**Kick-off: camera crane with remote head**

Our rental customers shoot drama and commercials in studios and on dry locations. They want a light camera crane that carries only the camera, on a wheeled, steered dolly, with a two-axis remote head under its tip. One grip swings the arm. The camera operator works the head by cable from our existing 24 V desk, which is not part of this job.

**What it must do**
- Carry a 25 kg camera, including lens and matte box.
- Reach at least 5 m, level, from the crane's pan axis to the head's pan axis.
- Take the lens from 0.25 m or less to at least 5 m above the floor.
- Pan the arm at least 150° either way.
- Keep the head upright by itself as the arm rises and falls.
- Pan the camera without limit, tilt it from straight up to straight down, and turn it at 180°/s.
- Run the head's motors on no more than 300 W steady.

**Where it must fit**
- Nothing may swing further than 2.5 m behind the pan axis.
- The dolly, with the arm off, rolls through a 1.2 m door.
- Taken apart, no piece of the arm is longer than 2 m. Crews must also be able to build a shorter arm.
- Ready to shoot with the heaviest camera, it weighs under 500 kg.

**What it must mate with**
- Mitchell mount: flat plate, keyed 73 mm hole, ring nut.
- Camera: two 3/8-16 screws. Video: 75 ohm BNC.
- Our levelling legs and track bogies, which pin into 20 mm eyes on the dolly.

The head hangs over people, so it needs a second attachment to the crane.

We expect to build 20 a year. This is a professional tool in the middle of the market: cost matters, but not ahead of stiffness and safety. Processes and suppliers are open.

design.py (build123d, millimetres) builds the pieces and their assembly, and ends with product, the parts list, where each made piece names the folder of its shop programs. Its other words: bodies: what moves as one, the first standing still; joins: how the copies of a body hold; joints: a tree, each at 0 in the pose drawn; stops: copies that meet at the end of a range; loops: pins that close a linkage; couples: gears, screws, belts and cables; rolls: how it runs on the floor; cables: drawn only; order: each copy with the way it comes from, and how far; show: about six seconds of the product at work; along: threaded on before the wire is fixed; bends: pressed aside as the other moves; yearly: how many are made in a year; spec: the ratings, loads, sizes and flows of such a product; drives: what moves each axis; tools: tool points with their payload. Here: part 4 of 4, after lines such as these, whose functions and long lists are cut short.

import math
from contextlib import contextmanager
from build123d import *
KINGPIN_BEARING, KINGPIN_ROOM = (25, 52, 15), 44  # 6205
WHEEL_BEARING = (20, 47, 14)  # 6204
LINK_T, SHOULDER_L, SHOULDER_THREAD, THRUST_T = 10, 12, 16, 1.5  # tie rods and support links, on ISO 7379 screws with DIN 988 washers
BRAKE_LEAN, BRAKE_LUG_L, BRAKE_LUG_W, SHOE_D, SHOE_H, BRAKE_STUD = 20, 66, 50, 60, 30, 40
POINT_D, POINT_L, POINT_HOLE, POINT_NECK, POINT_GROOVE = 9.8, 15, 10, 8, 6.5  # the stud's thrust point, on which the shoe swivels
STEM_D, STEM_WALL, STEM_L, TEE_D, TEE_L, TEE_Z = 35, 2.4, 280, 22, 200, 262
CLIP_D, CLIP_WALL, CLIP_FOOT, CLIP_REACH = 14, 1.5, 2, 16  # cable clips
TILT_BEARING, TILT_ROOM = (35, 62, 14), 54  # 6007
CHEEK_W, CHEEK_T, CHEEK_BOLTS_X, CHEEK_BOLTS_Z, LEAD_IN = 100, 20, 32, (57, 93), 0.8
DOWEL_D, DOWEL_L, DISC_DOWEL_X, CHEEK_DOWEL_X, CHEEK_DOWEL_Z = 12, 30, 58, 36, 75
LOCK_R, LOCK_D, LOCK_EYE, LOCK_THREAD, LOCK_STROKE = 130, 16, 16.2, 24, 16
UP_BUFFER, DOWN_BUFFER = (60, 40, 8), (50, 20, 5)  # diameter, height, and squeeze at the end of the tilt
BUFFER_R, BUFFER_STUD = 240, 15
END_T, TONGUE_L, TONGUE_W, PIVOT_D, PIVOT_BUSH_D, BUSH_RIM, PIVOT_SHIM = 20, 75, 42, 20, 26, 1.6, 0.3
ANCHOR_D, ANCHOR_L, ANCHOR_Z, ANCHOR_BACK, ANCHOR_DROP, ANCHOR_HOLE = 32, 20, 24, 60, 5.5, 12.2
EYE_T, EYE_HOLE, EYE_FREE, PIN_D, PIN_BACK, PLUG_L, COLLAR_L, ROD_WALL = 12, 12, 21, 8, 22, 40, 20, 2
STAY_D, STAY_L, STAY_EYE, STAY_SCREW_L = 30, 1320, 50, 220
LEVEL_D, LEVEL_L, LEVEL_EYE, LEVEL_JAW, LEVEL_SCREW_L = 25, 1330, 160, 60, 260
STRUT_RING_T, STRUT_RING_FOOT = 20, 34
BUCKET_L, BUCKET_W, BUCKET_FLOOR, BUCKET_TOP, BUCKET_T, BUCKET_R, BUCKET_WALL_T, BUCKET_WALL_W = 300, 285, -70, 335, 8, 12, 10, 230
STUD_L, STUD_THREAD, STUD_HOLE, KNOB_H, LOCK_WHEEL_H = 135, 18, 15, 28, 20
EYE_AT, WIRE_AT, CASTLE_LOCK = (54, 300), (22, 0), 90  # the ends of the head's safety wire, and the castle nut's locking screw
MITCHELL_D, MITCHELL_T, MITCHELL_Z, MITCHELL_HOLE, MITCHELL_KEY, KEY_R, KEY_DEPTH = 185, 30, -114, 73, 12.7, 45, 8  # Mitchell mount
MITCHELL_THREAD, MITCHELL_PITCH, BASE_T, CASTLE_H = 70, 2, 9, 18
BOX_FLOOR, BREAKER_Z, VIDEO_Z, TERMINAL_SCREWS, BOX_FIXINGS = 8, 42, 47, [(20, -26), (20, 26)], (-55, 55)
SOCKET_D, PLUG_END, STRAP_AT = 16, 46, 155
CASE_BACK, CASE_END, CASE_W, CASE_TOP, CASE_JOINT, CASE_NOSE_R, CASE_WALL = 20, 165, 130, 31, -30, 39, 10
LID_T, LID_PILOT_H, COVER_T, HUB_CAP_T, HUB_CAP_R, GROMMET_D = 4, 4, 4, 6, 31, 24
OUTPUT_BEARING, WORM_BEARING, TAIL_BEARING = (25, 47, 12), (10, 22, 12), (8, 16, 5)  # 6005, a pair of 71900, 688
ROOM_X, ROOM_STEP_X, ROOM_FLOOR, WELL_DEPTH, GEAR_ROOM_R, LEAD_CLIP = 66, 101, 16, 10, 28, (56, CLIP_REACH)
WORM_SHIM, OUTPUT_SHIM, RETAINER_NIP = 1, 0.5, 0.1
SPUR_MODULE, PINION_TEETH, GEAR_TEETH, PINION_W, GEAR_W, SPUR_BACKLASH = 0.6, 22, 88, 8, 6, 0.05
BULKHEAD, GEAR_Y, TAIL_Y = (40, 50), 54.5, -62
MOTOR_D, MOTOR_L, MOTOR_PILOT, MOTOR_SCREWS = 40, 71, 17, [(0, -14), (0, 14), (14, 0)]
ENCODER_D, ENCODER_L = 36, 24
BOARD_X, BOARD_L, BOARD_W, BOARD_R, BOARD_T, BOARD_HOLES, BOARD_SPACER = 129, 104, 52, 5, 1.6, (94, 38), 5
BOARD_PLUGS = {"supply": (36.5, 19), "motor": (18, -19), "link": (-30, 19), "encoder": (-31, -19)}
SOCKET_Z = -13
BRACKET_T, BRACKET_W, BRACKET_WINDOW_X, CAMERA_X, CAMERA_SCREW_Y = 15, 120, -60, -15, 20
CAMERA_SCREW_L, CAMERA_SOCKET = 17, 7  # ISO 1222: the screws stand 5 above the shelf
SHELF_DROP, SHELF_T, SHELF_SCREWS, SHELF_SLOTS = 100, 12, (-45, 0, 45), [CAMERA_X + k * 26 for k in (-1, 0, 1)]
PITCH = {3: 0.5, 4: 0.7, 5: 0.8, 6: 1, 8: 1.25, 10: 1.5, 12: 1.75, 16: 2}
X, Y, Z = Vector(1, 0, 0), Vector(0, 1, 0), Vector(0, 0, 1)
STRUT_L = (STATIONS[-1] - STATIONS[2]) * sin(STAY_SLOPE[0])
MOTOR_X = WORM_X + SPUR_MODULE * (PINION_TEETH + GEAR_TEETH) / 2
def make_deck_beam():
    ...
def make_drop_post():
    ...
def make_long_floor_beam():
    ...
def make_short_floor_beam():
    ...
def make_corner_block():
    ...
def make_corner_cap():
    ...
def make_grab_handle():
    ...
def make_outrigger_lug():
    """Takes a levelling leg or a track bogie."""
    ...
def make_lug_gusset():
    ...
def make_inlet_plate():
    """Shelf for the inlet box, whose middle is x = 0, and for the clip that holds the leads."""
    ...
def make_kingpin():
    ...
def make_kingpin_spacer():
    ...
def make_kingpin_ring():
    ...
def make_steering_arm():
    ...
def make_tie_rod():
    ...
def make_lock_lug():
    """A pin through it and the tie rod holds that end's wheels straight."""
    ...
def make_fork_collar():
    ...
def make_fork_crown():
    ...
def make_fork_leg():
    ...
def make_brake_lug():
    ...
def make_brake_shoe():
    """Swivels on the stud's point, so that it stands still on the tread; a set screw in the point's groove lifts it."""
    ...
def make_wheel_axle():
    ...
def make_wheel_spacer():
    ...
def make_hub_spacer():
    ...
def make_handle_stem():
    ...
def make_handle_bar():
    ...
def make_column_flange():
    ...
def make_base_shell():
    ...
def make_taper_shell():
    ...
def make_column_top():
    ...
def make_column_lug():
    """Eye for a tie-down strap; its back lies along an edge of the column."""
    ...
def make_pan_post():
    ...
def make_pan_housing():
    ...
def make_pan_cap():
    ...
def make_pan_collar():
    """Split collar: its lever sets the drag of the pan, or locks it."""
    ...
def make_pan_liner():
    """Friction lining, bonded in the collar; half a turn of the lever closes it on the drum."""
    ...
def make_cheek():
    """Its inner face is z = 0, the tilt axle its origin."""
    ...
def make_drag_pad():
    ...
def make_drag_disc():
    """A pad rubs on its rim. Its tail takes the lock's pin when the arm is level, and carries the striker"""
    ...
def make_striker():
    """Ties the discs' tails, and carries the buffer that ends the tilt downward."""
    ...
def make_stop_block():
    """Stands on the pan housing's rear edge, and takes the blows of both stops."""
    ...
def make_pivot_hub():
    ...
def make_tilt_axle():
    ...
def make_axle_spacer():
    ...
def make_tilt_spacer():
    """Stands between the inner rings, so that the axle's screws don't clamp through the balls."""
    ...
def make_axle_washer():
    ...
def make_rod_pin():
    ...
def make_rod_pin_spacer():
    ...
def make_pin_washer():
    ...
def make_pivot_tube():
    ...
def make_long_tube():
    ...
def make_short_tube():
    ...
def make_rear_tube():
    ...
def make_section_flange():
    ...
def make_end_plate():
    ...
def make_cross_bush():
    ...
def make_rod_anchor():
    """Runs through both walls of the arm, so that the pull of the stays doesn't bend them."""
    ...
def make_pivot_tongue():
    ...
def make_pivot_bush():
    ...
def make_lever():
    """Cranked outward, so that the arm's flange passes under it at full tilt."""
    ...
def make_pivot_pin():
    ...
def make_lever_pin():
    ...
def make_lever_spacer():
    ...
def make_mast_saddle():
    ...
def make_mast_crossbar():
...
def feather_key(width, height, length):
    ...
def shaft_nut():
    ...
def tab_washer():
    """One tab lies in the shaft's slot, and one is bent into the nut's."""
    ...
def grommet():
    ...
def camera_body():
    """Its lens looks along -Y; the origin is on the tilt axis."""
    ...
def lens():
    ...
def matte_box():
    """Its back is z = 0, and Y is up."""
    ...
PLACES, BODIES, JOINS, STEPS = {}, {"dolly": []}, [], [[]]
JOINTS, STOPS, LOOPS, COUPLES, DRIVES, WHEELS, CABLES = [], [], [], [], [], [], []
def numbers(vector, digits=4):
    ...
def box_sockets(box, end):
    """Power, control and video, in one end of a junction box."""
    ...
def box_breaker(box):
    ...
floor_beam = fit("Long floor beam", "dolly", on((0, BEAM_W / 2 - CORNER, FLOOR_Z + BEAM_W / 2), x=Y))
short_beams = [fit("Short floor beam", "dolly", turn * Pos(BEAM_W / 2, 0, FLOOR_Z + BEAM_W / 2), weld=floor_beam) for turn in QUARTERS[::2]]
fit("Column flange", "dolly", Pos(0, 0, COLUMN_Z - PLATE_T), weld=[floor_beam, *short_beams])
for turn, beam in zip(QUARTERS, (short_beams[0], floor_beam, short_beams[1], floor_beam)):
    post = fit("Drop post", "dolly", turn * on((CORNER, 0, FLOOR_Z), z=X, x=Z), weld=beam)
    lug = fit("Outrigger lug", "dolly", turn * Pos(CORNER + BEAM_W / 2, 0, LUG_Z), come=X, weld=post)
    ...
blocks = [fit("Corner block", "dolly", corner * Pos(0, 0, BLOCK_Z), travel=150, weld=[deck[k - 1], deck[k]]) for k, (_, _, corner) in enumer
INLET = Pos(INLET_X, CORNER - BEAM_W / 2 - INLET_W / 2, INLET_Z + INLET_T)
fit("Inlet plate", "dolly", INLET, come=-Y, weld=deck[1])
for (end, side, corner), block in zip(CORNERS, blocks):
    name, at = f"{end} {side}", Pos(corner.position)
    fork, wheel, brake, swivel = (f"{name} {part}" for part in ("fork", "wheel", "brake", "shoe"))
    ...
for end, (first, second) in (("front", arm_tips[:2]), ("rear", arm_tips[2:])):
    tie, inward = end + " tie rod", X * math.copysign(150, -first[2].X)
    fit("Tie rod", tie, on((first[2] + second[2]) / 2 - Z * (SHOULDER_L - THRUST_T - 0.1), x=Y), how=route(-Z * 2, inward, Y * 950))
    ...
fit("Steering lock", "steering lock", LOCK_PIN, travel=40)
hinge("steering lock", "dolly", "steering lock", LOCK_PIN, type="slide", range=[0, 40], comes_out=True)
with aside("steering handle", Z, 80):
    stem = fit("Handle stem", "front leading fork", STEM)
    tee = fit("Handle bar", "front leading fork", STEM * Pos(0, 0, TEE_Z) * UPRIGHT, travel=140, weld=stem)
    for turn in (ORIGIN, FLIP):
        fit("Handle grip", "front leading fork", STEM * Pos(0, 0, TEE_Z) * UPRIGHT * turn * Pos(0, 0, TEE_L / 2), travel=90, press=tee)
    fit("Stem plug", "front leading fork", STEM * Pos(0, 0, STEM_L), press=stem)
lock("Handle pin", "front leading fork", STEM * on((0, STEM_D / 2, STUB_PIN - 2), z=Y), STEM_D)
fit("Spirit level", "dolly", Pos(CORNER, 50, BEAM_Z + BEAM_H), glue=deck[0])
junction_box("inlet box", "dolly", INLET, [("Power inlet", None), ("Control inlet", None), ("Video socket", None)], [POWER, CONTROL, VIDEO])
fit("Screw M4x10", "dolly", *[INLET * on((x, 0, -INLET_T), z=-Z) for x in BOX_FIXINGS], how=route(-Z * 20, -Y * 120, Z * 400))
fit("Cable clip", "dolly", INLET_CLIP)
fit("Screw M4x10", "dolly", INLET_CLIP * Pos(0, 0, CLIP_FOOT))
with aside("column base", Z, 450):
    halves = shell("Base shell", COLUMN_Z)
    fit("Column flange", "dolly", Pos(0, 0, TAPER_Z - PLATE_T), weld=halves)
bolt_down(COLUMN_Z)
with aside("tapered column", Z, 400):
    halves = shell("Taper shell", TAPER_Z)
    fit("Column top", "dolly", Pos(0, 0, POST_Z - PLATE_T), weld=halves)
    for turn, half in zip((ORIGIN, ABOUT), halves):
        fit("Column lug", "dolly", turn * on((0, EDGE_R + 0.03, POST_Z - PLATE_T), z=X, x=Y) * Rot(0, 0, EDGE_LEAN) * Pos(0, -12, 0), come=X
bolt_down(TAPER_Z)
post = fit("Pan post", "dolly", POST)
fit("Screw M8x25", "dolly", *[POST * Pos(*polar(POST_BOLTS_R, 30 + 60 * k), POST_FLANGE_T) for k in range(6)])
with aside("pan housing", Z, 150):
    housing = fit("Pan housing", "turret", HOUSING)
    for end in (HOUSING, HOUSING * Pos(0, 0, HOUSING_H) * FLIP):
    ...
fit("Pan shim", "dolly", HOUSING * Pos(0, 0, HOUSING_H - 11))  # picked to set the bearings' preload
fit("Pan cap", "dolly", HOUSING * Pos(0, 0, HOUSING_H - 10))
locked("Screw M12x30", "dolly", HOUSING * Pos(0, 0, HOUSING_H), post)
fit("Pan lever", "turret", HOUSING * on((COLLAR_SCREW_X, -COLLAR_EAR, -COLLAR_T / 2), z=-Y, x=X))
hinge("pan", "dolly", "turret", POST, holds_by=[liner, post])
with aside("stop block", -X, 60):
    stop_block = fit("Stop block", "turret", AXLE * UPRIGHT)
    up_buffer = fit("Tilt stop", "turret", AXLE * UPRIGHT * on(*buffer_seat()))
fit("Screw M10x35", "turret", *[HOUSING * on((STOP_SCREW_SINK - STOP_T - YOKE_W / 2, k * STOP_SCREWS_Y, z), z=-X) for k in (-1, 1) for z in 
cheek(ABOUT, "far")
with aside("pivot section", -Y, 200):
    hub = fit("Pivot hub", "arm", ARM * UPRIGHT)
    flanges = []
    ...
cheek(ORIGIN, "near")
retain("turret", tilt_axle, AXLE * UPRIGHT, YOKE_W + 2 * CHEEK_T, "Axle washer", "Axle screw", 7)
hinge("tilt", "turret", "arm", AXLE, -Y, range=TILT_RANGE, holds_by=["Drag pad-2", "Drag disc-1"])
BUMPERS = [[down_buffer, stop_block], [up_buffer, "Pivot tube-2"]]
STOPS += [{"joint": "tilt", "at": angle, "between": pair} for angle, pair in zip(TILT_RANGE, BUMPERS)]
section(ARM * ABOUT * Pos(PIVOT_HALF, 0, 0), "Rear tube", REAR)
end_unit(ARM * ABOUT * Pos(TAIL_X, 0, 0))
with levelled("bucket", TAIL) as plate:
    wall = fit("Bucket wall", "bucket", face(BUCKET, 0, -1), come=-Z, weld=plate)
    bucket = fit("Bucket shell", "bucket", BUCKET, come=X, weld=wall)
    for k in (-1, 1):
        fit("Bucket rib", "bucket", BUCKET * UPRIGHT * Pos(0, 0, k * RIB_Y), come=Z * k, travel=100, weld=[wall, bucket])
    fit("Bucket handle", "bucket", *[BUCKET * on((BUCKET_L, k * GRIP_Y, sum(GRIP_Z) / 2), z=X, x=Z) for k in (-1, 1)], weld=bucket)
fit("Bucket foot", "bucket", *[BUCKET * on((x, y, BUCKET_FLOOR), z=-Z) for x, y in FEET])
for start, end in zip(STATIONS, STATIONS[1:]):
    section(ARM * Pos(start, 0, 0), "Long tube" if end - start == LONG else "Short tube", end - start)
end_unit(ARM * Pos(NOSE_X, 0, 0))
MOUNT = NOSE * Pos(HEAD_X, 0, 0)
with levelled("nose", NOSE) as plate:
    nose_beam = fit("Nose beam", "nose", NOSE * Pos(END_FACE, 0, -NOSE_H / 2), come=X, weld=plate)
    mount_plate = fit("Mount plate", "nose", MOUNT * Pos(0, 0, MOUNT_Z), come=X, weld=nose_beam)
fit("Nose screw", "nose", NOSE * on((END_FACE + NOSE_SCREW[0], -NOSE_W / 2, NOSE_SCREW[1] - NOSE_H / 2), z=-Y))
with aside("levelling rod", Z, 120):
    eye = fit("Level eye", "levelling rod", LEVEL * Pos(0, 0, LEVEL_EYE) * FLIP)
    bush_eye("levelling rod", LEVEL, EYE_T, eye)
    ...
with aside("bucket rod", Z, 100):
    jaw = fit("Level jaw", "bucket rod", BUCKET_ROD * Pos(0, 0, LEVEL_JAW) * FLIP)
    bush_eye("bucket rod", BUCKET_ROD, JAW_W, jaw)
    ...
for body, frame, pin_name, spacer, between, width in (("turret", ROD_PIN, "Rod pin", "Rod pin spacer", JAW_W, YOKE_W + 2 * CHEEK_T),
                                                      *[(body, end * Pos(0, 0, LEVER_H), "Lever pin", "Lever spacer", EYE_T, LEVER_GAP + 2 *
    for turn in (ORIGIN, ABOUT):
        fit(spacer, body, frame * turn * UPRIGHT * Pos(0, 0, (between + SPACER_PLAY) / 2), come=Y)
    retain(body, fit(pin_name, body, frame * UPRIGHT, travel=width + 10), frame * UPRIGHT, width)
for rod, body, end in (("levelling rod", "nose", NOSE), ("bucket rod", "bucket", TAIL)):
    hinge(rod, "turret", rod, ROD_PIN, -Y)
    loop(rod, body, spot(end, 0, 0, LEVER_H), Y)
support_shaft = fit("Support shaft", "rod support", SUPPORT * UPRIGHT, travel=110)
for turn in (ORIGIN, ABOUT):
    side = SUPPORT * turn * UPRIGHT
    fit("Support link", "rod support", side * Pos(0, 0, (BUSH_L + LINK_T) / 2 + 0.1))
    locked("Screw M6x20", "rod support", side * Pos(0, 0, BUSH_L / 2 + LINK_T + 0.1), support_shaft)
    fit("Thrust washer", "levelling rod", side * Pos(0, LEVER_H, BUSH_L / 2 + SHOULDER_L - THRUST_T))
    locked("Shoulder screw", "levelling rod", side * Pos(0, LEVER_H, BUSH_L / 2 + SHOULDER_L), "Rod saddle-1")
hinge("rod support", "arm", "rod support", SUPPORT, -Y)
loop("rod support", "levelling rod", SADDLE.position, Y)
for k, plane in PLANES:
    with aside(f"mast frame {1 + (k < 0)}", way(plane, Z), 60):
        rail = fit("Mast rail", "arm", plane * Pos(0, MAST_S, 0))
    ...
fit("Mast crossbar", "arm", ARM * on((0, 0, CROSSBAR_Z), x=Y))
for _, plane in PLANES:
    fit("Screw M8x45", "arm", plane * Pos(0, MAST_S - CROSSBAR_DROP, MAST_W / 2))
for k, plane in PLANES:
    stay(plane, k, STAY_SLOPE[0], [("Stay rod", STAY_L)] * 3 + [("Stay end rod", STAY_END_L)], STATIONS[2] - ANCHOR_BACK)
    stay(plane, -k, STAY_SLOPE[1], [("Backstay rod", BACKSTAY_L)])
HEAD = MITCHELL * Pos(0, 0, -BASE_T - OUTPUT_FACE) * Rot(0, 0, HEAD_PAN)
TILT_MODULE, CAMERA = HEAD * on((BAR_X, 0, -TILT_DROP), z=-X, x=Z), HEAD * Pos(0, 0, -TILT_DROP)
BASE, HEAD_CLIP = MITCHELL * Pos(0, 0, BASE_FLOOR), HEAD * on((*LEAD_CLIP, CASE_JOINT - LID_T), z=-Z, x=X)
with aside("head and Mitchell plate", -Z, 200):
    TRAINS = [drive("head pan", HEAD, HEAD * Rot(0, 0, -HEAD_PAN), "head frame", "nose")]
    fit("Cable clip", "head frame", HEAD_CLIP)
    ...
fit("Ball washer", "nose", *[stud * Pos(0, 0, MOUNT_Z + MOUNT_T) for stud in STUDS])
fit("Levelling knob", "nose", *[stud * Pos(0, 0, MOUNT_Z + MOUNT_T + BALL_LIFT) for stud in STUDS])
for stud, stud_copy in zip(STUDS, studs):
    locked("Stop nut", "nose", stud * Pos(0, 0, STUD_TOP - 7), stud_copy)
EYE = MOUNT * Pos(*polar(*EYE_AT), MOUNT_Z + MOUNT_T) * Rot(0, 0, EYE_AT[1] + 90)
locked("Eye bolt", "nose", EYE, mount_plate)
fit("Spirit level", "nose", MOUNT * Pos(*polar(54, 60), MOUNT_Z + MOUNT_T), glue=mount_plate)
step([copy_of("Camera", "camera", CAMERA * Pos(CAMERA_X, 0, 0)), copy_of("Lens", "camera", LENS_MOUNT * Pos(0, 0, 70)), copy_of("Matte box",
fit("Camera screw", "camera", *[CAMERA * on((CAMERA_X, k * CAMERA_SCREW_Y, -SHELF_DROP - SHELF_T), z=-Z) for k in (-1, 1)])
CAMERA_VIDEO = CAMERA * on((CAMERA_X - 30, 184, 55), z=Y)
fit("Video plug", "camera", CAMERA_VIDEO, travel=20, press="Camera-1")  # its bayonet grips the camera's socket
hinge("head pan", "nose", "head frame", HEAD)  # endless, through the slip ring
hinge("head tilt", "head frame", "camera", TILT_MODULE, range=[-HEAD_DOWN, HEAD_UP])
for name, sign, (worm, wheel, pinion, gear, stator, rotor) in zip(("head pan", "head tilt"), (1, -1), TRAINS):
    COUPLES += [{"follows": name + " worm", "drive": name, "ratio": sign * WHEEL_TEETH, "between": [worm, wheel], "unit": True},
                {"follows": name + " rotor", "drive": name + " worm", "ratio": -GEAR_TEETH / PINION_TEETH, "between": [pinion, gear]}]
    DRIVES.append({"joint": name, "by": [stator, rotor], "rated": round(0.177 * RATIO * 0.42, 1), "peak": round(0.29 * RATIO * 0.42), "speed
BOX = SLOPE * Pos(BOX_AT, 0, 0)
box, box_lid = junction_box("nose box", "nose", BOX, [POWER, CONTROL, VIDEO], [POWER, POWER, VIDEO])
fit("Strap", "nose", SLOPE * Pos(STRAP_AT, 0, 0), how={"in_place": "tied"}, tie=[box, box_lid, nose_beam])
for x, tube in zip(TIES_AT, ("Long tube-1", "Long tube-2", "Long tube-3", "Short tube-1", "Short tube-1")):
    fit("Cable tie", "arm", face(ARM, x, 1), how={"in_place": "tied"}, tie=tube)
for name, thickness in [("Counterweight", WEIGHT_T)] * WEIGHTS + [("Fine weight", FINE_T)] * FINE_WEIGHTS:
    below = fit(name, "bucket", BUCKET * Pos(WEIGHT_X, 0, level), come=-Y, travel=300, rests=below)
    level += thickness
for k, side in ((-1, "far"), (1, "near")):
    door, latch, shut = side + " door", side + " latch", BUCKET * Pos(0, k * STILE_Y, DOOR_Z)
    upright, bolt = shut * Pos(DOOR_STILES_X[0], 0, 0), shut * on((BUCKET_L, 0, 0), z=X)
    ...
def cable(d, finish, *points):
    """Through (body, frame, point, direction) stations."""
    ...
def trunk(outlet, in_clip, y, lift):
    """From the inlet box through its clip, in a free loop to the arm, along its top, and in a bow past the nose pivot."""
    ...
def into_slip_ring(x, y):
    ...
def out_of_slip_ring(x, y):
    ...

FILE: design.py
# Rails. 24 V DC, 15 A, from the desk's adapter or batteries, through the desk's latching stop button (which cuts both drives), to the inlet box on
# the dolly. Its breaker guards the power lead (2 x 2.5 mm2) to the nose box, whose breaker guards the head. RS-485 comes by the control lead, whose
# plugs are keyed otherwise. The pan and tilt leads (2 x 1.5 mm2 and a twisted pair) take both from the nose box, through the slip ring, to J1 and J3
# of a servo board. Each board has a 15 A fuse, makes 5 V, 0.15 A for its controller and encoder (J4), and drives its motor (J2; 6 A) by a bridge
# that limits itself to 9.6 A. The encoders count turns without power, so both axes know their angle after a stop.
# The tilt's limits and the stop when the link is lost lie in the firmware, which is left out
# The worm gears hold a balanced camera without brakes. The head's three leads and its safety wire come off at the nose, and stay with the head.
# The blue coaxial lead carries the camera's video; the camera runs on its own battery.
for outlet, inlet, d, finish, *lie in zip(box_sockets(INLET, 1), box_sockets(BOX, -1), (8, 6, 4.5), ("black rubber", "black rubber", "#35508f rubber"),
                                          ((-3, 0), (4, 0), (1.5, 4.6)), (-10, 0, 10), (0, 9, 19)):
    cable(d, finish, *trunk(outlet, *lie), ("nose", inlet, (0, 0, PLUG_END), -Z))
*MOTOR_OUTLETS, VIDEO_OUTLET = box_sockets(BOX, 1)
cable(4.5, "#35508f rubber", ("nose", VIDEO_OUTLET, (0, 0, PLUG_END), Z), ("nose", MOUNT, (-25, 0, 18), (1, 0, -0.6)), *into_slip_ring(-6, 0))
cable(4.5, "#35508f rubber", *out_of_slip_ring(-4.7, 0), ("head frame", HEAD, (-25, 25, -110), (-0.4, 0.5, -1)), ("camera", CAMERA, (-70, 230, 150), (-0.1, 0.5, -1)), ("camera", CAMERA, (-78, 262, 0), -Z),
      ("camera", CAMERA, (-59, 271, -110), (0.9, 0.4, 0)), ("camera", CAMERA, (-40, 280, 10), Z), ("camera", CAMERA_VIDEO, (0, 0, PLUG_END), -Z))
# The clip under the pan module keeps the motors' leads above the sweep of the matte box's flag
for outlet, k, end in zip(MOTOR_OUTLETS, (-1, 1), (
        [("head frame", HEAD, (290, -10, -105), (1, 0, 0.4)), ("head frame", HEAD, (280, 0, -40), (-0.6, 0, 0.8)), ("head frame", HEAD, (CASE_END + PLUG_END, 0, SOCKET_Z), -X)],
        [("head frame", HEAD, (280, 20, -125), (0.6, 0.1, -0.8)), ("head frame", HEAD, (210, 10, -150), (-1, 0, 0.1)), ("head frame", TILT_MODULE, (CASE_END + PLUG_END, 0, SOCKET_Z), -X)])):
    cable(6.5, "black rubber", ("nose", outlet, (0, 0, PLUG_END), Z), ("nose", MOUNT, (30, k * 40, 48), X), ("nose", MOUNT, (95, k * 14, 44), (0, -k, 0.3)), ("nose", MOUNT, (40, k * 4, 56), -X),
          *into_slip_ring(3, k * 5))
    cable(6.5, "black rubber", *out_of_slip_ring(1.8, k * 3.25), ("head frame", HEAD, (22, k * 3.4, -59), X), ("head frame", HEAD_CLIP, (0, CLIP_REACH - k * 3.4, CLIP_D / 2 + CLIP_WALL), X),
          ("head frame", HEAD, (150, k * 12, -75), (1, 0, -0.4)), *end)
cable(3, "stainless steel", ("nose", BASE, (*WIRE_AT, 35), Z), ("nose", MOUNT, (20, -14, -12), (0, -0.4, 1)), ("nose", EYE, (0, 0, 18), -Y))  # the safety wire, hooked in its eye
TERMINALS = TERMINAL_SCREWS[0][0]
for body, box in (("dolly", INLET), ("nose", BOX)):
    (*inlets, video_in), (*outlets, video_out) = box_sockets(box, -1), box_sockets(box, 1)
    cable(3, "red rubber", (body, inlets[0], (0, 0, -12), -Z), (body, box, (-25, -2, 40), X), (body, box_breaker(box), (0, 0, -22), Z))
    cable(3, "red rubber", (body, box_breaker(box), (0, 0, -22), -Z), (body, box, (TERMINALS, -5, BOX_FLOOR + 20), -Z))
    cable(4.5, "#35508f rubber", (body, video_in, (0, 0, -18), -Z), (body, video_out, (0, 0, -18), Z))
    for place, x, y in zip(inlets + outlets, (-11, -11, 11, 11), (-12, 12, -12, 12)):
        cable(4, "black rubber", (body, place, (0, 0, -12), -Z), (body, box, (TERMINALS + x, y, BOX_FLOOR + 15), X * -math.copysign(1, x)))
for module in (HEAD, TILT_MODULE):
    inside = lambda *at: ("head frame", module, at[:3], at[3])
    board_plug = lambda name, shift, sense: inside(BOARD_X + BOARD_PLUGS[name][1], BOARD_PLUGS[name][0] + shift, ROOM_FLOOR - BOARD_SPACER - BOARD_T, Z * sense)
    back = BULKHEAD[0] - MOTOR_L
    for y, finish in ((-2.5, "red rubber"), (2.5, "black rubber")):
        cable(2.5, finish, inside(CASE_END - 12, y, SOCKET_Z - y, -X), inside(BOARD_X + 15, y + 22, -14 - y, Y), board_plug("supply", y, 1))
        cable(2.5, finish, board_plug("motor", y, -1), inside(BOARD_X - 22, 0, -10 - y, -Y), inside(MOTOR_X + 19.5, back + 5, -4 - y, -X))
    cable(2.5, "grey rubber", inside(CASE_END - 12, -4, SOCKET_Z + 2, -X), inside(BOARD_X + 15, -18, -9, -Y), board_plug("link", 0, 1))
    cable(2.5, "grey rubber", board_plug("encoder", 0, -1), inside(BOARD_X - 27, -36, -10, -X), inside(MOTOR_X + 14, back - 8, -11, -X))


def placed(name, piece):
    return [place * piece for place in PLACES[name]]


if __name__ == "__main__":
    assembly = Compound(children=[
        *placed("Long floor beam", make_long_floor_beam()),  # Long floor beam
        *placed("Short floor beam", make_short_floor_beam()),  # Short floor beam
        *placed("Drop post", make_drop_post()),  # Drop post
        *placed("Outrigger lug", make_outrigger_lug()),  # Outrigger lug
        *placed("Lug gusset", make_lug_gusset()),  # Lug gusset
        *placed("Deck beam", make_deck_beam()),  # Deck beam
        *placed("Corner block", make_corner_block()),  # Corner block
        *placed("Inlet plate", make_inlet_plate()),  # Inlet plate
        *placed("Lock lug", make_lock_lug()),  # Lock lug
        *placed("Steering arm", make_steering_arm()),  # Steering arm
        *placed("Tie rod", make_tie_rod()),  # Tie rod
        *placed("Fork collar", make_fork_collar()),  # Fork collar
        *placed("Brake shoe", make_brake_shoe()),  # Brake shoe
        *placed("Grab handle", make_grab_handle()),  # Grab handle
        *placed("Corner cap", make_corner_cap()),  # Corner cap
        *placed("Fork crown", make_fork_crown()),  # Fork crown
        *placed("Fork leg", make_fork_leg()),  # Fork leg
        *placed("Brake lug", make_brake_lug()),  # Brake lug
        *placed("Counterweight", make_counterweight()),  # Counterweight
        *placed("Fine weight", make_fine_weight()),  # Fine weight
        *placed("Trim weight", make_trim_weight()),  # Trim weight
        *placed("Wheel axle", make_wheel_axle()),  # Wheel axle
        *placed("Tilt axle", make_tilt_axle()),  # Tilt axle
        *placed("Axle washer", make_axle_washer()),  # Axle washer
        *placed("Pin washer", make_pin_washer()),  # Pin washer
        *placed("Pivot pin", make_pivot_pin()),  # Pivot pin
        *placed("Support shaft", make_support_shaft()),  # Support shaft
        *placed("Output shaft", make_output_shaft()),  # Output shaft
        *placed("Rod pin", make_rod_pin()),  # Rod pin
        *placed("Lever pin", make_lever_pin()),  # Lever pin
        *placed("Kingpin", make_kingpin()),  # Kingpin
        *placed("Kingpin ring", make_kingpin_ring()),  # Kingpin ring
        *placed("Handle stem", make_handle_stem()),  # Handle stem
        *placed("Handle bar", make_handle_bar()),  # Handle bar
        *placed("Drag disc", make_drag_disc()),  # Drag disc
        *placed("Bearing retainer", make_bearing_retainer()),  # Bearing retainer
        *placed("Lead tube", make_lead_tube()),  # Lead tube
        *placed("Kingpin spacer", make_kingpin_spacer()),  # Kingpin spacer
        *placed("Hub spacer", make_hub_spacer()),  # Hub spacer
        *placed("Wheel spacer", make_wheel_spacer()),  # Wheel spacer
        *placed("Axle spacer", make_axle_spacer()),  # Axle spacer
        *placed("Tilt spacer", make_tilt_spacer()),  # Tilt spacer
        *placed("Pan cap", make_pan_cap()),  # Pan cap
        *placed("Pan collar", make_pan_collar()),  # Pan collar
        *placed("Stay connector", make_stay_connector()),  # Stay connector
        *placed("Level connector", make_level_connector()),  # Level connector
        *placed("Stay nut", make_stay_nut()),  # Stay nut
        *placed("Level nut", make_level_nut()),  # Level nut
        *placed("Level eye", make_level_eye()),  # Level eye
        *placed("Level jaw", make_level_jaw()),  # Level jaw
        *placed("Levelling knob", make_levelling_knob()),  # Levelling knob
        *placed("Lock wheel", make_lock_wheel()),  # Lock wheel
        *placed("Hub cap", make_hub_cap()),  # Hub cap
        *placed("Column flange", make_column_flange()),  # Column flange
        *placed("Column top", make_column_top()),  # Column top
        *placed("Column lug", make_column_lug()),  # Column lug
        *placed("Pan housing", make_pan_housing()),  # Pan housing
        *placed("Cheek", make_cheek()),  # Cheek
        *placed("Stop block", make_stop_block()),  # Stop block
        *placed("Striker", make_striker()),  # Striker
        *placed("Pivot hub", make_pivot_hub()),  # Pivot hub
        *placed("Pivot tube", make_pivot_tube()),  # Pivot tube
        *placed("Long tube", make_long_tube()),  # Long tube
        *placed("Short tube", make_short_tube()),  # Short tube
        *placed("Rear tube", make_rear_tube()),  # Rear tube
        *placed("Section flange", make_section_flange()),  # Section flange
        *placed("End plate", make_end_plate()),  # End plate
        *placed("Cross bush", make_cross_bush()),  # Cross bush
        *placed("Rod anchor", make_rod_anchor()),  # Rod anchor
        *placed("Pivot tongue", make_pivot_tongue()),  # Pivot tongue
        *placed("Lever", make_lever()),  # Lever
        *placed("Mast saddle", make_mast_saddle()),  # Mast saddle
        *placed("Mast crossbar", make_mast_crossbar()),  # Mast crossbar
        *placed("Mast leg", make_mast_leg()),  # Mast leg
        *placed("Mast bush", make_mast_bush()),  # Mast bush
        *placed("Mast bar", make_mast_bar()),  # Mast bar
        *placed("Mast rail", make_mast_rail()),  # Mast rail
        *placed("Stay rod", make_stay_rod()),  # Stay rod
        *placed("Stay end rod", make_stay_end_rod()),  # Stay end rod
        *placed("Backstay rod", make_backstay_rod()),  # Backstay rod
        *placed("Level rod", make_level_rod()),  # Level rod
        *placed("Level end rod", make_level_end_rod()),  # Level end rod
        *placed("Bucket rod", make_bucket_rod()),  # Bucket rod
        *placed("Stay eye", make_stay_eye()),  # Stay eye
        *placed("Strut ring", make_strut_ring()),  # Strut ring
        *placed("Support link", make_support_link()),  # Support link
        *placed("Rod saddle", make_rod_saddle()),  # Rod saddle
        *placed("Nose beam", make_nose_beam()),  # Nose beam
        *placed("Mount plate", make_mount_plate()),  # Mount plate
        *placed("Mitchell plate", make_mitchell_plate()),  # Mitchell plate
        *placed("Base shell", make_base_shell()),  # Base shell
        *placed("Taper shell", make_taper_shell()),  # Taper shell
        *placed("Bucket shell", make_bucket_shell()),  # Bucket shell
        *placed("Bucket wall", make_bucket_wall()),  # Bucket wall
        *placed("Bucket rib", make_bucket_rib()),  # Bucket rib
        *placed("Door panel", make_door_panel()),  # Door panel
        *placed("Hinge stile", make_hinge_stile()),  # Hinge stile
        *placed("Latch stile", make_latch_stile()),  # Latch stile
        *placed("Bucket handle", make_bucket_handle()),  # Bucket handle
        *placed("Pan post", make_pan_post()),  # Pan post
        *placed("Rod pin spacer", make_rod_pin_spacer()),  # Rod pin spacer
        *placed("Lever spacer", make_lever_spacer()),  # Lever spacer
        *placed("Drag pad", make_drag_pad()),  # Drag pad
        *placed("Pan liner", make_pan_liner()),  # Pan liner
        *placed("Pivot bush", make_pivot_bush()),  # Pivot bush
        *placed("Pinion", make_pinion()),  # Pinion
        *placed("Spur gear", make_spur_gear()),  # Spur gear
        *placed("Mitchell base", make_mitchell_base()),  # Mitchell base
        *placed("Castle nut", make_castle_nut()),  # Castle nut
        *placed("Junction box", make_junction_box()),  # Junction box
        *placed("Junction lid", make_junction_lid()),  # Junction lid
        *placed("Drive case", make_drive_case()),  # Drive case
        *placed("Drive lid", make_drive_lid()),  # Drive lid
        *placed("Board cover", make_board_cover()),  # Board cover
        *placed("Side cover", make_side_cover()),  # Side cover
        *placed("Frame bar", make_frame_bar()),  # Frame bar
        *placed("Camera arm", make_camera_arm()),  # Camera arm
        *placed("Camera shelf", make_camera_shelf()),  # Camera shelf
        *placed("Frame bridge", make_frame_bridge()),  # Frame bridge
        *placed("Servo board", make_servo_board()),  # Servo board
        *placed("Screw M3x10", cap_screw(3, 10)),  # Screw M3x10
        *placed("Screw M3x14", cap_screw(3, 14)),  # Screw M3x14
        *placed("Screw M4x10", cap_screw(4, 10)),  # Screw M4x10
        *placed("Screw M4x14", cap_screw(4, 14)),  # Screw M4x14
        *placed("Screw M4x18", cap_screw(4, 18)),  # Screw M4x18
        *placed("Screw M5x20", cap_screw(5, 20)),  # Screw M5x20
        *placed("Screw M6x20", cap_screw(6, 20)),  # Screw M6x20
        *placed("Screw M6x25", cap_screw(6, 25)),  # Screw M6x25
        *placed("Screw M8x25", cap_screw(8, 25)),  # Screw M8x25
        *placed("Screw M8x45", cap_screw(8, 45)),  # Screw M8x45
        *placed("Screw M10x35", cap_screw(10, 35)),  # Screw M10x35
        *placed("Screw M10x50", cap_screw(10, 50)),  # Screw M10x50
        *placed("Screw M12x30", cap_screw(12, 30)),  # Screw M12x30
        *placed("Draw screw", cap_screw(10, 30)),  # Draw screw
        *placed("Set screw", set_screw(3, 3)),  # Set screw
        *placed("Shoe screw", set_screw(6, 25)),  # Shoe screw
        *placed("Castle screw", set_screw(6, 16)),  # Castle screw
        *placed("Cap screw", flat_screw(8, 25)),  # Cap screw
        *placed("Pin screw", flat_screw(6, 16)),  # Pin screw
        *placed("Axle screw", flat_screw(10, 25)),  # Axle screw
        *placed("Case screw", flat_screw(4, 12)),  # Case screw
        *placed("Disc screw", button_screw(6, 20)),  # Disc screw
        *placed("Striker screw", button_screw(8, 20)),  # Striker screw
        *placed("Retainer screw", flat_screw(3, 10)),  # Retainer screw
        *placed("Gear screw", button_screw(4, 10)),  # Gear screw
        *placed("Nose screw", button_screw(8, 10)),  # Nose screw
        *placed("Cover plug", button_screw(5, COVER_T)),  # Cover plug
        *placed("Column bolt", hexagon_bolt(16, 55)),  # Column bolt
        *placed("Lock nut M16", hexagon_nut(16, 24, 14.8, 4.8)),  # Lock nut M16
        *placed("Kingpin nut", hexagon_nut(20, 30, 18)),  # Kingpin nut
        *placed("Stop nut", hexagon_nut(12, 18, 6)),  # Stop nut
        *placed("Washer M16", turned((17, 0), (30, 0), (30, 3), (17, 3))),  # Washer M16
        *placed("Locating pin", dowel(8, 24)),  # Locating pin
        *placed("Door stop", dowel(8, 16)),  # Door stop
        *placed("Steering stop", dowel(8, 30)),  # Steering stop
        *placed("Dowel", dowel(DOWEL_D, DOWEL_L)),  # Dowel
        *placed("Tilt stop", buffer(*UP_BUFFER)),  # Tilt stop
        *placed("Down stop", buffer(*DOWN_BUFFER)),  # Down stop
        *placed("Tilt lock", plunger_body()),  # Tilt lock
        *placed("Tilt lock pin", plunger_pin()),  # Tilt lock pin
        *placed("Stay spring pin", spring_pin(STAY_D + 2)),  # Stay spring pin
        *placed("Level spring pin", spring_pin(LEVEL_D + 3)),  # Level spring pin
        *placed("Rod bush", rod_bush()),  # Rod bush
        *placed("Pan shim", shim(25, 35, 1)),  # Pan shim
        *placed("Pivot shim", shim(PIVOT_D, 28, PIVOT_SHIM)),  # Pivot shim
        *placed("Thrust washer", shim(EYE_HOLE, 18, THRUST_T)),  # Thrust washer
        *placed("Steering lock", ball_lock_pin()),  # Steering lock
        *placed("Levelling stud", turned((0, -STUD_L), (12, -STUD_L, 0.6), (12, 0), (0, 0))),  # Levelling stud
        *placed("Ball washer", ball_washer()),  # Ball washer
        *placed("Eye bolt", eye_bolt()),  # Eye bolt
        *placed("Wire terminal", turned((0, -10), (6, -10, 0.6), (6, 0), (9, 0), (9, 6), (6.4, 8), (6.4, 35, 1), (0, 35))),  # Wire terminal
        *placed("Kingpin bearing inner", inner_ring(*KINGPIN_BEARING)),  # Kingpin bearing inner
        *placed("Kingpin bearing outer", outer_ring(*KINGPIN_BEARING)),  # Kingpin bearing outer
        *placed("Wheel bearing inner", inner_ring(*WHEEL_BEARING)),  # Wheel bearing inner
        *placed("Wheel bearing outer", outer_ring(*WHEEL_BEARING)),  # Wheel bearing outer
        *placed("Output bearing inner", inner_ring(*OUTPUT_BEARING)),  # Output bearing inner
        *placed("Output bearing outer", outer_ring(*OUTPUT_BEARING)),  # Output bearing outer
        *placed("Worm bearing inner", inner_ring(*WORM_BEARING, share=0.43)),  # Worm bearing inner
        *placed("Worm bearing outer", outer_ring(*WORM_BEARING, share=0.43)),  # Worm bearing outer
        *placed("Tail bearing inner", inner_ring(*TAIL_BEARING)),  # Tail bearing inner
        *placed("Tail bearing outer", outer_ring(*TAIL_BEARING)),  # Tail bearing outer
        *placed("Tilt bearing inner", inner_ring(*TILT_BEARING)),  # Tilt bearing inner
        *placed("Tilt bearing outer", outer_ring(*TILT_BEARING)),  # Tilt bearing outer
        *placed("Pan bearing inner", taper_cone()),  # Pan bearing inner
        *placed("Pan bearing outer", taper_cup()),  # Pan bearing outer
        *placed("Pan seal", lip_seal()),  # Pan seal
        *placed("Output seal", shaft_seal()),  # Output seal
        *placed("Rim", rim()),  # Rim
        *placed("Tyre", tyre()),  # Tyre
        *placed("Shoulder screw", shoulder_screw()),  # Shoulder screw
        *placed("Brake knob", brake_knob()),  # Brake knob
        *placed("Drag knob", star_knob(50, 10, 20)),  # Drag knob
        *placed("Thumb knob", star_knob(28, 8, 16)),  # Thumb knob
        *placed("Pan lever", clamp_lever()),  # Pan lever
        *placed("Handle grip", turned((0.97 * TEE_D, -78), (31, -78, 2), (31, 4, 4), (0, 4), (0, 0), (0.97 * TEE_D, 0))),  # Handle grip
        *placed("Stem plug", turned((0, -5), (1.02 * (STEM_D - 2 * STEM_WALL), -5, 0.5), (1.02 * (STEM_D - 2 * STEM_WALL), 0), (STEM_D, 0), (STEM_D, 3, 1.5), (0, 3))),  # Stem plug
        *placed("Handle pin", locking_pin(STEM_D)),  # Handle pin
        *placed("Stay pin", locking_pin(STAY_D)),  # Stay pin
        *placed("Level pin", locking_pin(LEVEL_D)),  # Level pin
        *placed("Pin nut", turned((6, 0), (14, 0), (14, 2), (20, 2, 0.5), (20, 7, 0.5), (6, 7))),  # Pin nut
        *placed("Stay turnbuckle", turnbuckle(STAY_SCREW_L, 24, 19.5, (75, 175), (LEVEL_D, 40), PIN_D, jaw=True)),  # Stay turnbuckle
        *placed("Level turnbuckle", turnbuckle(LEVEL_SCREW_L, 24, 28, (121, 218), (LEVEL_D, 88), EYE_HOLE)),  # Level turnbuckle
        *placed("Strut turnbuckle", turnbuckle(STRUT_L - STRUT_RING_FOOT, 16, 21, (70, 172), (22, 34), ANCHOR_HOLE)),  # Strut turnbuckle
        *placed("Bucket foot", turned((0, -BUCKET_T), (8, -BUCKET_T, 0.5), (8, 0), (32, 0), (30, 36, 2), (0, 36))),  # Bucket foot
        *placed("Spirit level", turned((0, 0), (30, 0), (30, 14, 2), (0, 14))),  # Spirit level
        *placed("Mitchell key", dowel(MITCHELL_KEY, 15.9)),  # Mitchell key
        *placed("Wheel key", feather_key(6, 4, 20)),  # Wheel key
        *placed("Gear key", feather_key(3, 3, 8)),  # Gear key
        *placed("Gear washer", turned((4.3, 0), (12, 0), (12, 1), (4.3, 1))),  # Gear washer
        *placed("Shaft nut", shaft_nut()),  # Shaft nut
        *placed("Tab washer", tab_washer()),  # Tab washer
        *placed("Worm wheel", worm_wheel()),  # Worm wheel
        *placed("Worm", duplex_worm()),  # Worm
        *placed("Worm shim", shim(16, WORM_BEARING[1] - 0.1, WORM_SHIM)),  # Worm shim
        *placed("Output shim", shim(37, OUTPUT_BEARING[1] - 0.1, OUTPUT_SHIM)),  # Output shim
        *placed("Heat pad", heat_pad()),  # Heat pad
        *placed("Board spacer", turned((3.2, 0), (6, 0), (6, BOARD_SPACER), (3.2, BOARD_SPACER))),  # Board spacer
        *placed("Servo motor", servo_motor()),  # Servo motor
        *placed("Motor rotor", motor_rotor()),  # Motor rotor
        *placed("Encoder", turned((0, -ENCODER_L), (ENCODER_D, -ENCODER_L, 1), (ENCODER_D, 0), (0, 0))),  # Encoder
        *placed("Slip ring", slip_ring()),  # Slip ring
        *placed("Slip ring rotor", slip_ring_rotor()),  # Slip ring rotor
        *placed("Panel socket", panel_socket()),  # Panel socket
        *placed("Cable plug", cable_plug()),  # Cable plug
        *placed("Power inlet", panel_socket()),  # Power inlet
        *placed("Control inlet", panel_socket()),  # Control inlet
        *placed("Control socket", panel_socket()),  # Control socket
        *placed("Control plug", cable_plug()),  # Control plug
        *placed("Video socket", video_socket()),  # Video socket
        *placed("Video plug", video_plug()),  # Video plug
        *placed("Terminal block", terminal_block()),  # Terminal block
        *placed("Breaker", turned((0, -22), (9.8, -22), (9.8, -6), (10, -6), (10, 0), (16, 0), (16, 3, 0.5), (8, 3), (8, 8, 1), (0, 8))),  # Breaker
        *placed("Strap", box_strap()),  # Strap
        *placed("Grommet", grommet()),  # Grommet
        *placed("Cable tie", cable_tie()),  # Cable tie

        *placed("Cable clip", cable_clip()),  # Cable clip
        *placed("Camera screw", turned((0, -CAMERA_SCREW_L), (9.525, -CAMERA_SCREW_L, 0.8), (9.525, 0), (20, 0), (20, 6), (32, 6), (32, 16, 1.5), (0, 16))),  # Camera screw
        *placed("Camera", camera_body()),  # Camera
        *placed("Lens", lens()),  # Lens
        *placed("Matte box", matte_box()),  # Matte box
    ])


ALUMINIUM, SHEET, STEEL, STAINLESS, TURNING_STAINLESS = "aluminium 6061-T6", "aluminium 5052-H32", "mild steel S235", "stainless steel 304", "stainless steel 303"
OLIVE, DARK_OLIVE, BLUE_GREY, BLACK = "#4d534c anodised aluminium", "#363b39 anodised aluminium", "#333e4a paint", "#17171c anodised aluminium"
MOTOR, CINE = "DC servo motor 24 V 150 W, 40 x 71, with batteryless multi-turn absolute encoder (SSI, 5 V)", "cine camera with lens and matte box"
WORM_SET = "duplex worm reducer set 50:1, centres 40, 35 N m: ground worm and throated bronze wheel"
PLUNGER, SLIP_RING = "indexing plunger 16 mm with rest position, M24 x 2", "slip ring 32 x 60: 2 x 20 A, 4 signals and a 75 ohm coaxial way"
WORM_PAIR = "sealed angular-contact ball bearings 71900, a pair matched face to face for preload"


def male(d, start, end, pitch=None):
    return {"male": True, "d": d, "pitch": pitch or PITCH[d], "from": [0, 0, start], "to": [0, 0, end]}


def female(d, start, end, pitch=None):
    return {"male": False, "d": d, "pitch": pitch or PITCH[d], "from": list(start), "to": list(end)}


PLANNED = {"Mitchell base": [male(MITCHELL_THREAD, MITCHELL_T + 2, MITCHELL_T + CASTLE_H + 2, MITCHELL_PITCH)], "Castle nut": [female(MITCHELL_THREAD, (0, 0, 0), (0, 0, CASTLE_H), MITCHELL_PITCH)],
           **{name: [female(12, (0, 0, ball_seat()[0][1]), (0, 0, height))] for name, height in (("Levelling knob", KNOB_H), ("Lock wheel", LOCK_WHEEL_H))}}


def made(material, finish, *names):
    return {name: {"folder": name.lower().replace(" ", "_"), "material": material, "finish": finish, **({"threads": PLANNED[name]} if name in PLANNED else {})} for name in names}


def unit(name, finish, grams, *threads, **more):
    return {"bought": name, "finish": finish, "grams": grams, **({"threads": list(threads)} if threads else {}), **more}


product = {
    "name": "Camera crane with remote head",
    "yearly": 20,
    "pieces": {
        **made(ALUMINIUM, BLUE_GREY, "Long floor beam", "Short floor beam", "Drop post", "Outrigger lug", "Lug gusset", "Deck beam", "Corner block", "Inlet plate",
               "Lock lug", "Steering arm", "Tie rod", "Fork collar", "Brake shoe"),
        **made("aluminium 6061-T4", BLUE_GREY, "Grab handle"),
        **made(ALUMINIUM, "#27508f paint", "Corner cap"),
        **made(STEEL, BLUE_GREY, "Fork crown", "Fork leg", "Brake lug"),
        **made(STEEL, "dark grey paint", "Counterweight", "Fine weight", "Trim weight"),
        **made(TURNING_STAINLESS, "stainless steel", "Wheel axle", "Tilt axle", "Axle washer", "Pin washer", "Pivot pin", "Support shaft", "Output shaft"),
        **made("stainless steel 420", "stainless steel", "Rod pin", "Lever pin"),
        **made("alloy steel 42CrMo4", "zinc steel", "Kingpin"),
        **made(STAINLESS, "stainless steel", "Kingpin ring", "Handle stem", "Handle bar", "Drag disc", "Bearing retainer", "Lead tube"),
        **made(ALUMINIUM, "aluminium", "Kingpin spacer", "Hub spacer", "Wheel spacer", "Axle spacer", "Pan cap", "Pan collar", "Stay connector", "Level connector",
               "Stay nut", "Level nut", "Level eye", "Level jaw", "Levelling knob", "Lock wheel", "Hub cap"),
        **made(ALUMINIUM, OLIVE, "Column flange", "Column top", "Column lug", "Pan housing", "Cheek", "Stop block", "Striker", "Pivot hub", "Pivot tube", "Long tube", "Short tube", "Rear tube",
               "Section flange", "End plate", "Cross bush", "Rod anchor", "Pivot tongue", "Lever", "Mast saddle", "Mast crossbar", "Mast leg", "Mast bush", "Mast bar",
               "Mast rail", "Stay rod", "Stay end rod", "Backstay rod", "Level rod", "Level end rod", "Bucket rod", "Stay eye", "Strut ring", "Support link",
               "Rod saddle", "Nose beam", "Mount plate", "Mitchell plate"),
        **made(SHEET, OLIVE, "Base shell", "Taper shell"),
        **made(SHEET, DARK_OLIVE, "Bucket shell", "Bucket wall", "Bucket rib", "Door panel"),
        **made(ALUMINIUM, DARK_OLIVE, "Hinge stile", "Latch stile"),
        **made("aluminium 6061-T4", DARK_OLIVE, "Bucket handle"),
        **made("steel C45", "zinc steel", "Pan post"),
        **made("acetal (POM)", "black plastic", "Rod pin spacer", "Lever spacer"),
        **made("phenolic laminate", "brown plastic", "Drag pad", "Pan liner"),
        **made("phosphor bronze", "bronze", "Pivot bush"),
        **made("alloy steel 42CrMo4", "steel", "Pinion", "Spur gear"),
        **made(ALUMINIUM, BLACK, "Mitchell base", "Castle nut", "Junction box", "Junction lid", "Drive case", "Drive lid", "Board cover", "Side cover", "Frame bar",
               "Camera arm", "Camera shelf"),
        **made(SHEET, BLACK, "Frame bridge"),
        **made("FR4", "green plastic", "Servo board"),
        **made(ALUMINIUM, "aluminium", "Tilt spacer"),
        "Screw M3x10": {"bought": "ISO4762 M3x10"},
        "Screw M3x14": {"bought": "ISO4762 M3x14"},
        "Screw M4x10": {"bought": "ISO4762 M4x10"},
        "Screw M4x14": {"bought": "ISO4762 M4x14"},
        "Screw M4x18": {"bought": "ISO4762 M4x18"},
        "Screw M5x20": {"bought": "ISO4762 M5x20"},
        "Screw M6x20": {"bought": "ISO4762 M6x20"},
        "Screw M6x25": {"bought": "ISO4762 M6x25"},
        "Screw M8x25": {"bought": "ISO4762 M8x25"},
        "Screw M8x45": {"bought": "ISO4762 M8x45"},
        "Screw M10x35": {"bought": "ISO4762 M10x35"},
        "Screw M10x50": {"bought": "ISO4762 M10x50"},
        "Screw M12x30": {"bought": "ISO4762 M12x30"},
        "Draw screw": {"bought": "ISO4762 M10x30"},
        "Set screw": {"bought": "ISO4026 M3x3"},
        "Shoe screw": {"bought": "ISO4026 M6x25"},
        "Castle screw": unit("set screw M6 x 16 with brass pad", "stainless steel", 3, male(6, 0, -16)),
        "Cap screw": {"bought": "ISO10642 M8x25"},
        "Pin screw": {"bought": "ISO10642 M6x16"},
        "Axle screw": {"bought": "ISO10642 M10x25"},
        "Case screw": {"bought": "ISO10642 M4x12", "finish": "stainless steel"},
        "Disc screw": {"bought": "ISO7380 M6x20"},
        "Striker screw": {"bought": "ISO7380 M8x20"},
        "Retainer screw": {"bought": "ISO10642 M3x10"},
        "Gear screw": {"bought": "ISO7380 M4x10"},
        "Nose screw": {"bought": "ISO7380 M8x10", "finish": "stainless steel"},
        "Cover plug": unit("button-head blanking screw M5 x 4", "stainless steel", 1.4, male(5, 0, -COVER_T)),
        "Column bolt": {"bought": "ISO4017 M16x55"},
        "Lock nut M16": {"bought": "ISO7040 M16"},
        "Kingpin nut": {"bought": "ISO4032 M20x1.5"},
        "Stop nut": {"bought": "ISO4035 M12"},
        "Washer M16": {"bought": "ISO7089 M16"},
        "Locating pin": {"bought": "ISO2338 8x24"},
        "Door stop": {"bought": "ISO2338 8x16"},
        "Steering stop": unit("hardened dowel pin ISO 8734, 8 x 30", "steel", 12),
        "Dowel": {"bought": "ISO2338 12x30"},
        "Tilt stop": unit("rubber buffer 60 x 40, 70 Shore A, stud M10 x 15", "black rubber", 190, male(10, 0, -BUFFER_STUD), material="rubber"),
        "Down stop": unit("rubber buffer 50 x 20, 70 Shore A, stud M10 x 15", "black rubber", 85, male(10, 0, -BUFFER_STUD), material="rubber"),
        "Tilt lock": unit(PLUNGER, "stainless steel", 85, male(LOCK_THREAD, 0, CHEEK_T, 2)),
        "Tilt lock pin": unit(PLUNGER, "stainless steel", 110),
        "Stay spring pin": unit("spring pin ISO 8752, 8 x 32", "stainless steel", 8),
        "Level spring pin": unit("spring pin ISO 8752, 8 x 28", "stainless steel", 7),
        "Rod bush": unit("PTFE-lined wrapped bush ISO 3547, 12 x 14 x 6", "steel", 1.9),
        "Pan shim": unit("shim ring DIN 988, 25 x 35 x 1", "steel", 3.7),
        "Pivot shim": unit("shim ring DIN 988, 20 x 28 x 0.3", "steel", 0.7),
        "Thrust washer": unit("shim ring DIN 988, 12 x 18 x 1.5", "steel", 1.7),
        "Steering lock": unit("ball-lock pin 8 x 25 with knob", "stainless steel", 30),
        "Levelling stud": {"bought": "ROD M12x135"},
        "Ball washer": unit("spherical washer DIN 6319 C 13", "stainless steel", 8),
        "Eye bolt": unit("eye bolt DIN 580 M8", "stainless steel", 55, male(8, 0, -13)),
        "Wire terminal": unit("swaged stud terminal M6 for 3 mm wire rope, 5 kN", "stainless steel", 13, male(6, 0, -10)),
        "Kingpin bearing inner": {"bought": "BEARING 6205"},
        "Kingpin bearing outer": {"bought": "BEARING 6205"},
        "Wheel bearing inner": {"bought": "BEARING 6204"},
        "Wheel bearing outer": {"bought": "BEARING 6204"},
        "Output bearing inner": {"bought": "BEARING 6005"},
        "Output bearing outer": {"bought": "BEARING 6005"},
        "Worm bearing inner": unit(WORM_PAIR, "steel", 8),
        "Worm bearing outer": unit(WORM_PAIR, "steel", 12),
        "Tail bearing inner": {"bought": "BEARING 688"},
        "Tail bearing outer": {"bought": "BEARING 688"},
        "Tilt bearing inner": unit("sealed ball bearing 6007-2RS", "steel", 60),
        "Tilt bearing outer": unit("sealed ball bearing 6007-2RS", "steel", 95),
        "Pan bearing inner": unit("taper roller bearing 32010", "steel", 250),
        "Pan bearing outer": unit("taper roller bearing 32010", "steel", 120),
        "Pan seal": unit("radial lip seal 58 x 80 x 8", "black rubber", 25, material="rubber NBR"),
        "Output seal": unit("radial lip seal 30 x 40 x 4", "black rubber", 4, material="rubber NBR"),
        "Rim": unit("pneumatic wheel 4.00-8 (400 x 100), 10 ply, 400 kg", "#27467f paint", 2400, material="steel"),
        "Tyre": unit("pneumatic wheel 4.00-8 (400 x 100), 10 ply, 400 kg", "black rubber", 3200, material="rubber"),
        "Shoulder screw": unit("shoulder screw ISO 7379, 12 x 12, M10", "stainless steel", 34, male(10, -SHOULDER_L, -SHOULDER_L - SHOULDER_THREAD)),
        "Brake knob": unit("star knob 50, stud M12 x 40 with thrust point", "#27508f plastic", 75, male(12, 0, POINT_L + 0.5 - BRAKE_STUD)),
        "Drag knob": unit("star knob 50, stud M10 x 20", "#3c6a96 plastic", 50, male(10, 0, -20)),
        "Thumb knob": unit("star knob 28, stud M8 x 16", "black plastic", 16, male(8, 0, -16)),
        "Pan lever": unit("adjustable clamping lever, stud M8 x 35", "black paint", 80, male(8, 0, -35)),
        "Handle grip": unit("handlebar grip 22 x 82", "#3fc25a rubber", 35, material="rubber"),
        "Stem plug": unit("tube end plug 35 mm", "black rubber", 6, material="rubber"),
        "Handle pin": unit("locking pin 8 x 35 with knob, M6 end", "stainless steel", 30, male(6, -STEM_D, -STEM_D - 9)),
        "Stay pin": unit("locking pin 8 x 30 with knob, M6 end", "stainless steel", 28, male(6, -STAY_D, -STAY_D - 9)),
        "Level pin": unit("locking pin 8 x 25 with knob, M6 end", "stainless steel", 26, male(6, -LEVEL_D, -LEVEL_D - 9)),
        "Pin nut": unit("self-locking knurled nut M6, 20 x 7", "stainless steel", 12, female(6, (0, 0, 0), (0, 0, 7))),
        "Stay turnbuckle": unit("rigging screw M12, jaw and stud, with lock nuts, 25 kN", "stainless steel", 380, male(12, STAY_SCREW_L, STAY_SCREW_L + 24)),
        "Level turnbuckle": unit("turnbuckle M12, eye and stud, with lock nuts", "zinc steel", 520, male(12, LEVEL_SCREW_L, LEVEL_SCREW_L + 24)),
        "Strut turnbuckle": unit("rigging screw M12, eye and stud, with lock nuts", "stainless steel", 300, male(12, STRUT_L - STRUT_RING_FOOT, STRUT_L - STRUT_RING_FOOT + 16)),
        "Bucket foot": unit("rubber buffer 32 x 36, stud M8 x 8", "black rubber", 45, male(8, 0, -BUCKET_T)),
        "Spirit level": unit("circular spirit level 30 mm", "black plastic", 15),
        "Mitchell key": unit("dowel pin 1/2 x 5/8 in", "steel", 15),
        "Wheel key": unit("parallel key DIN 6885 A 6 x 4 x 20", "steel", 4),
        "Gear key": unit("parallel key DIN 6885 A 3 x 3 x 8", "steel", 0.5),
        "Gear washer": unit("washer ISO 7093 M4", "steel", 1),
        "Shaft nut": unit("slotted round nut DIN 70852 M24 x 1.5", "steel", 28, female(24, (0, 0, 0), (0, 0, 7), 1.5)),
        "Tab washer": unit("tab washer DIN 70952 A 24", "steel", 5),
        "Worm wheel": unit(WORM_SET, "bronze", 370, material="phosphor bronze"),
        "Worm": unit(WORM_SET, "steel", 125, female(4, (0, 0, GEAR_Y + GEAR_W - 0.5), (0, 0, GEAR_Y + GEAR_W - 10.5))),
        "Worm shim": unit("pack of shim rings DIN 988, 16 x 22, 1 thick", "steel", 1.4),
        "Output shim": unit("pack of shim rings DIN 988, 37 x 47, 0.5 thick", "steel", 2.5),
        "Heat pad": unit("self-adhesive thermal pad 24 x 18 x 5.5, 5 W/m K", "grey rubber", 7, material="silicone rubber"),
        "Board spacer": unit("nylon spacer 3.2 x 6 x 5", "white plastic", 0.1, material="PA6"),
        "Servo motor": unit(MOTOR, "blackened steel", 360, *[female(3, (x, y, 0), (x, y, -6)) for x, y in MOTOR_SCREWS]),
        "Motor rotor": unit(MOTOR, "steel", 120),
        "Encoder": unit(MOTOR, "black plastic", 45),
        "Slip ring": unit(SLIP_RING, "black plastic", 80),
        "Slip ring rotor": unit(SLIP_RING, "black plastic", 35),
        "Panel socket": unit("keyed panel socket M16, 2 x 15 A + 4 signal contacts", "chrome", 18, male(SOCKET_D, 0, -12, 1), male(14, 3, 11, 1)),
        "Cable plug": unit("keyed cable plug with screw terminals, 2 x 15 A + 4 signal contacts", "blackened steel", 30, female(14, (0, 0, 3), (0, 0, 11), 1)),
        "Power inlet": unit("keyed panel inlet M16, 2 x 15 A pins", "chrome", 18, male(SOCKET_D, 0, -12, 1)),
        "Control inlet": unit("B-keyed panel inlet M16, 4 signal pins", "chrome", 18, male(SOCKET_D, 0, -12, 1)),
        "Control socket": unit("B-keyed panel socket M16, 4 signal contacts", "chrome", 18, male(SOCKET_D, 0, -12, 1), male(14, 3, 11, 1)),
        "Control plug": unit("B-keyed cable plug with screw terminals, 4 signal contacts", "blackened steel", 30, female(14, (0, 0, 3), (0, 0, 11), 1)),
        "Video socket": unit("BNC feed-through with plug, 75 ohm", "chrome", 15, male(12, 0, -8, 1)),
        "Video plug": unit("BNC feed-through with plug, 75 ohm", "chrome", 12),
        "Terminal block": unit("terminal block, 6 ways, 32 A", "grey plastic", 35),
        "Breaker": unit("push-button thermal circuit breaker 32 V 15 A, M10", "chrome", 20, male(10, 0, -6, 1)),
        "Strap": unit("lashing strap 25 mm", "#3aa5d8 fabric", 90, material="fabric"),
        "Grommet": unit("push-in cable grommet 24 x 15", "black rubber", 2, material="rubber"),
        "Cable tie": unit("hook-and-loop cable tie 12 mm", "black fabric", 4, material="fabric"),
        "Cable clip": unit("rubber-lined P-clip 14 mm", "black plastic", 7),
        "Camera screw": unit("knurled camera screw 3/8-16", "stainless steel", 60, male(9.525, 0, -CAMERA_SCREW_L, 1.5875)),
        "Camera": unit(CINE, "#1b1e1f paint", 8000, *[female(9.525, (0, y, -SHELF_DROP), (0, y, CAMERA_SOCKET - SHELF_DROP), 1.5875) for y in (-CAMERA_SCREW_Y, CAMERA_SCREW_Y)]),
        "Lens": unit(CINE, "black paint", 1400),
        "Matte box": unit(CINE, "#262834 paint", 900),
    },
    "bodies": BODIES,
    "joins": JOINS,
    "joints": JOINTS,
    "stops": STOPS,
    "bends": BUMPERS,
    "loops": LOOPS,
    "couples": COUPLES,
    "drives": DRIVES,
    "rolls": {"along": [1, 0, 0], "wheels": WHEELS},
    "tools": [{"on": "Camera shelf-1", "at": numbers(CAMERA.position), "payload_kg": 25}],
    "cables": CABLES,
    "order": STEPS[0],
    "show": [
        {"move": {"tilt": 38, "head tilt": -35, "head pan": -40}, "seconds": 2},
        {"move": {"pan": 35, "roll": 500, "head pan": 60, "tilt": 48}, "seconds": 1.8},
        {"move": {"pan": -15, "tilt": -4, "head pan": -20, "head tilt": 20, "front leading steering": 20}, "seconds": 2},
        {"move": {"pan": 0, "tilt": 0, "head pan": 0, "head tilt": 0, "roll": 0, "front leading steering": 0}, "seconds": 1.2},
    ],
    "spec": {"grams": 350000, "volts": 24, "watts": 300},
}
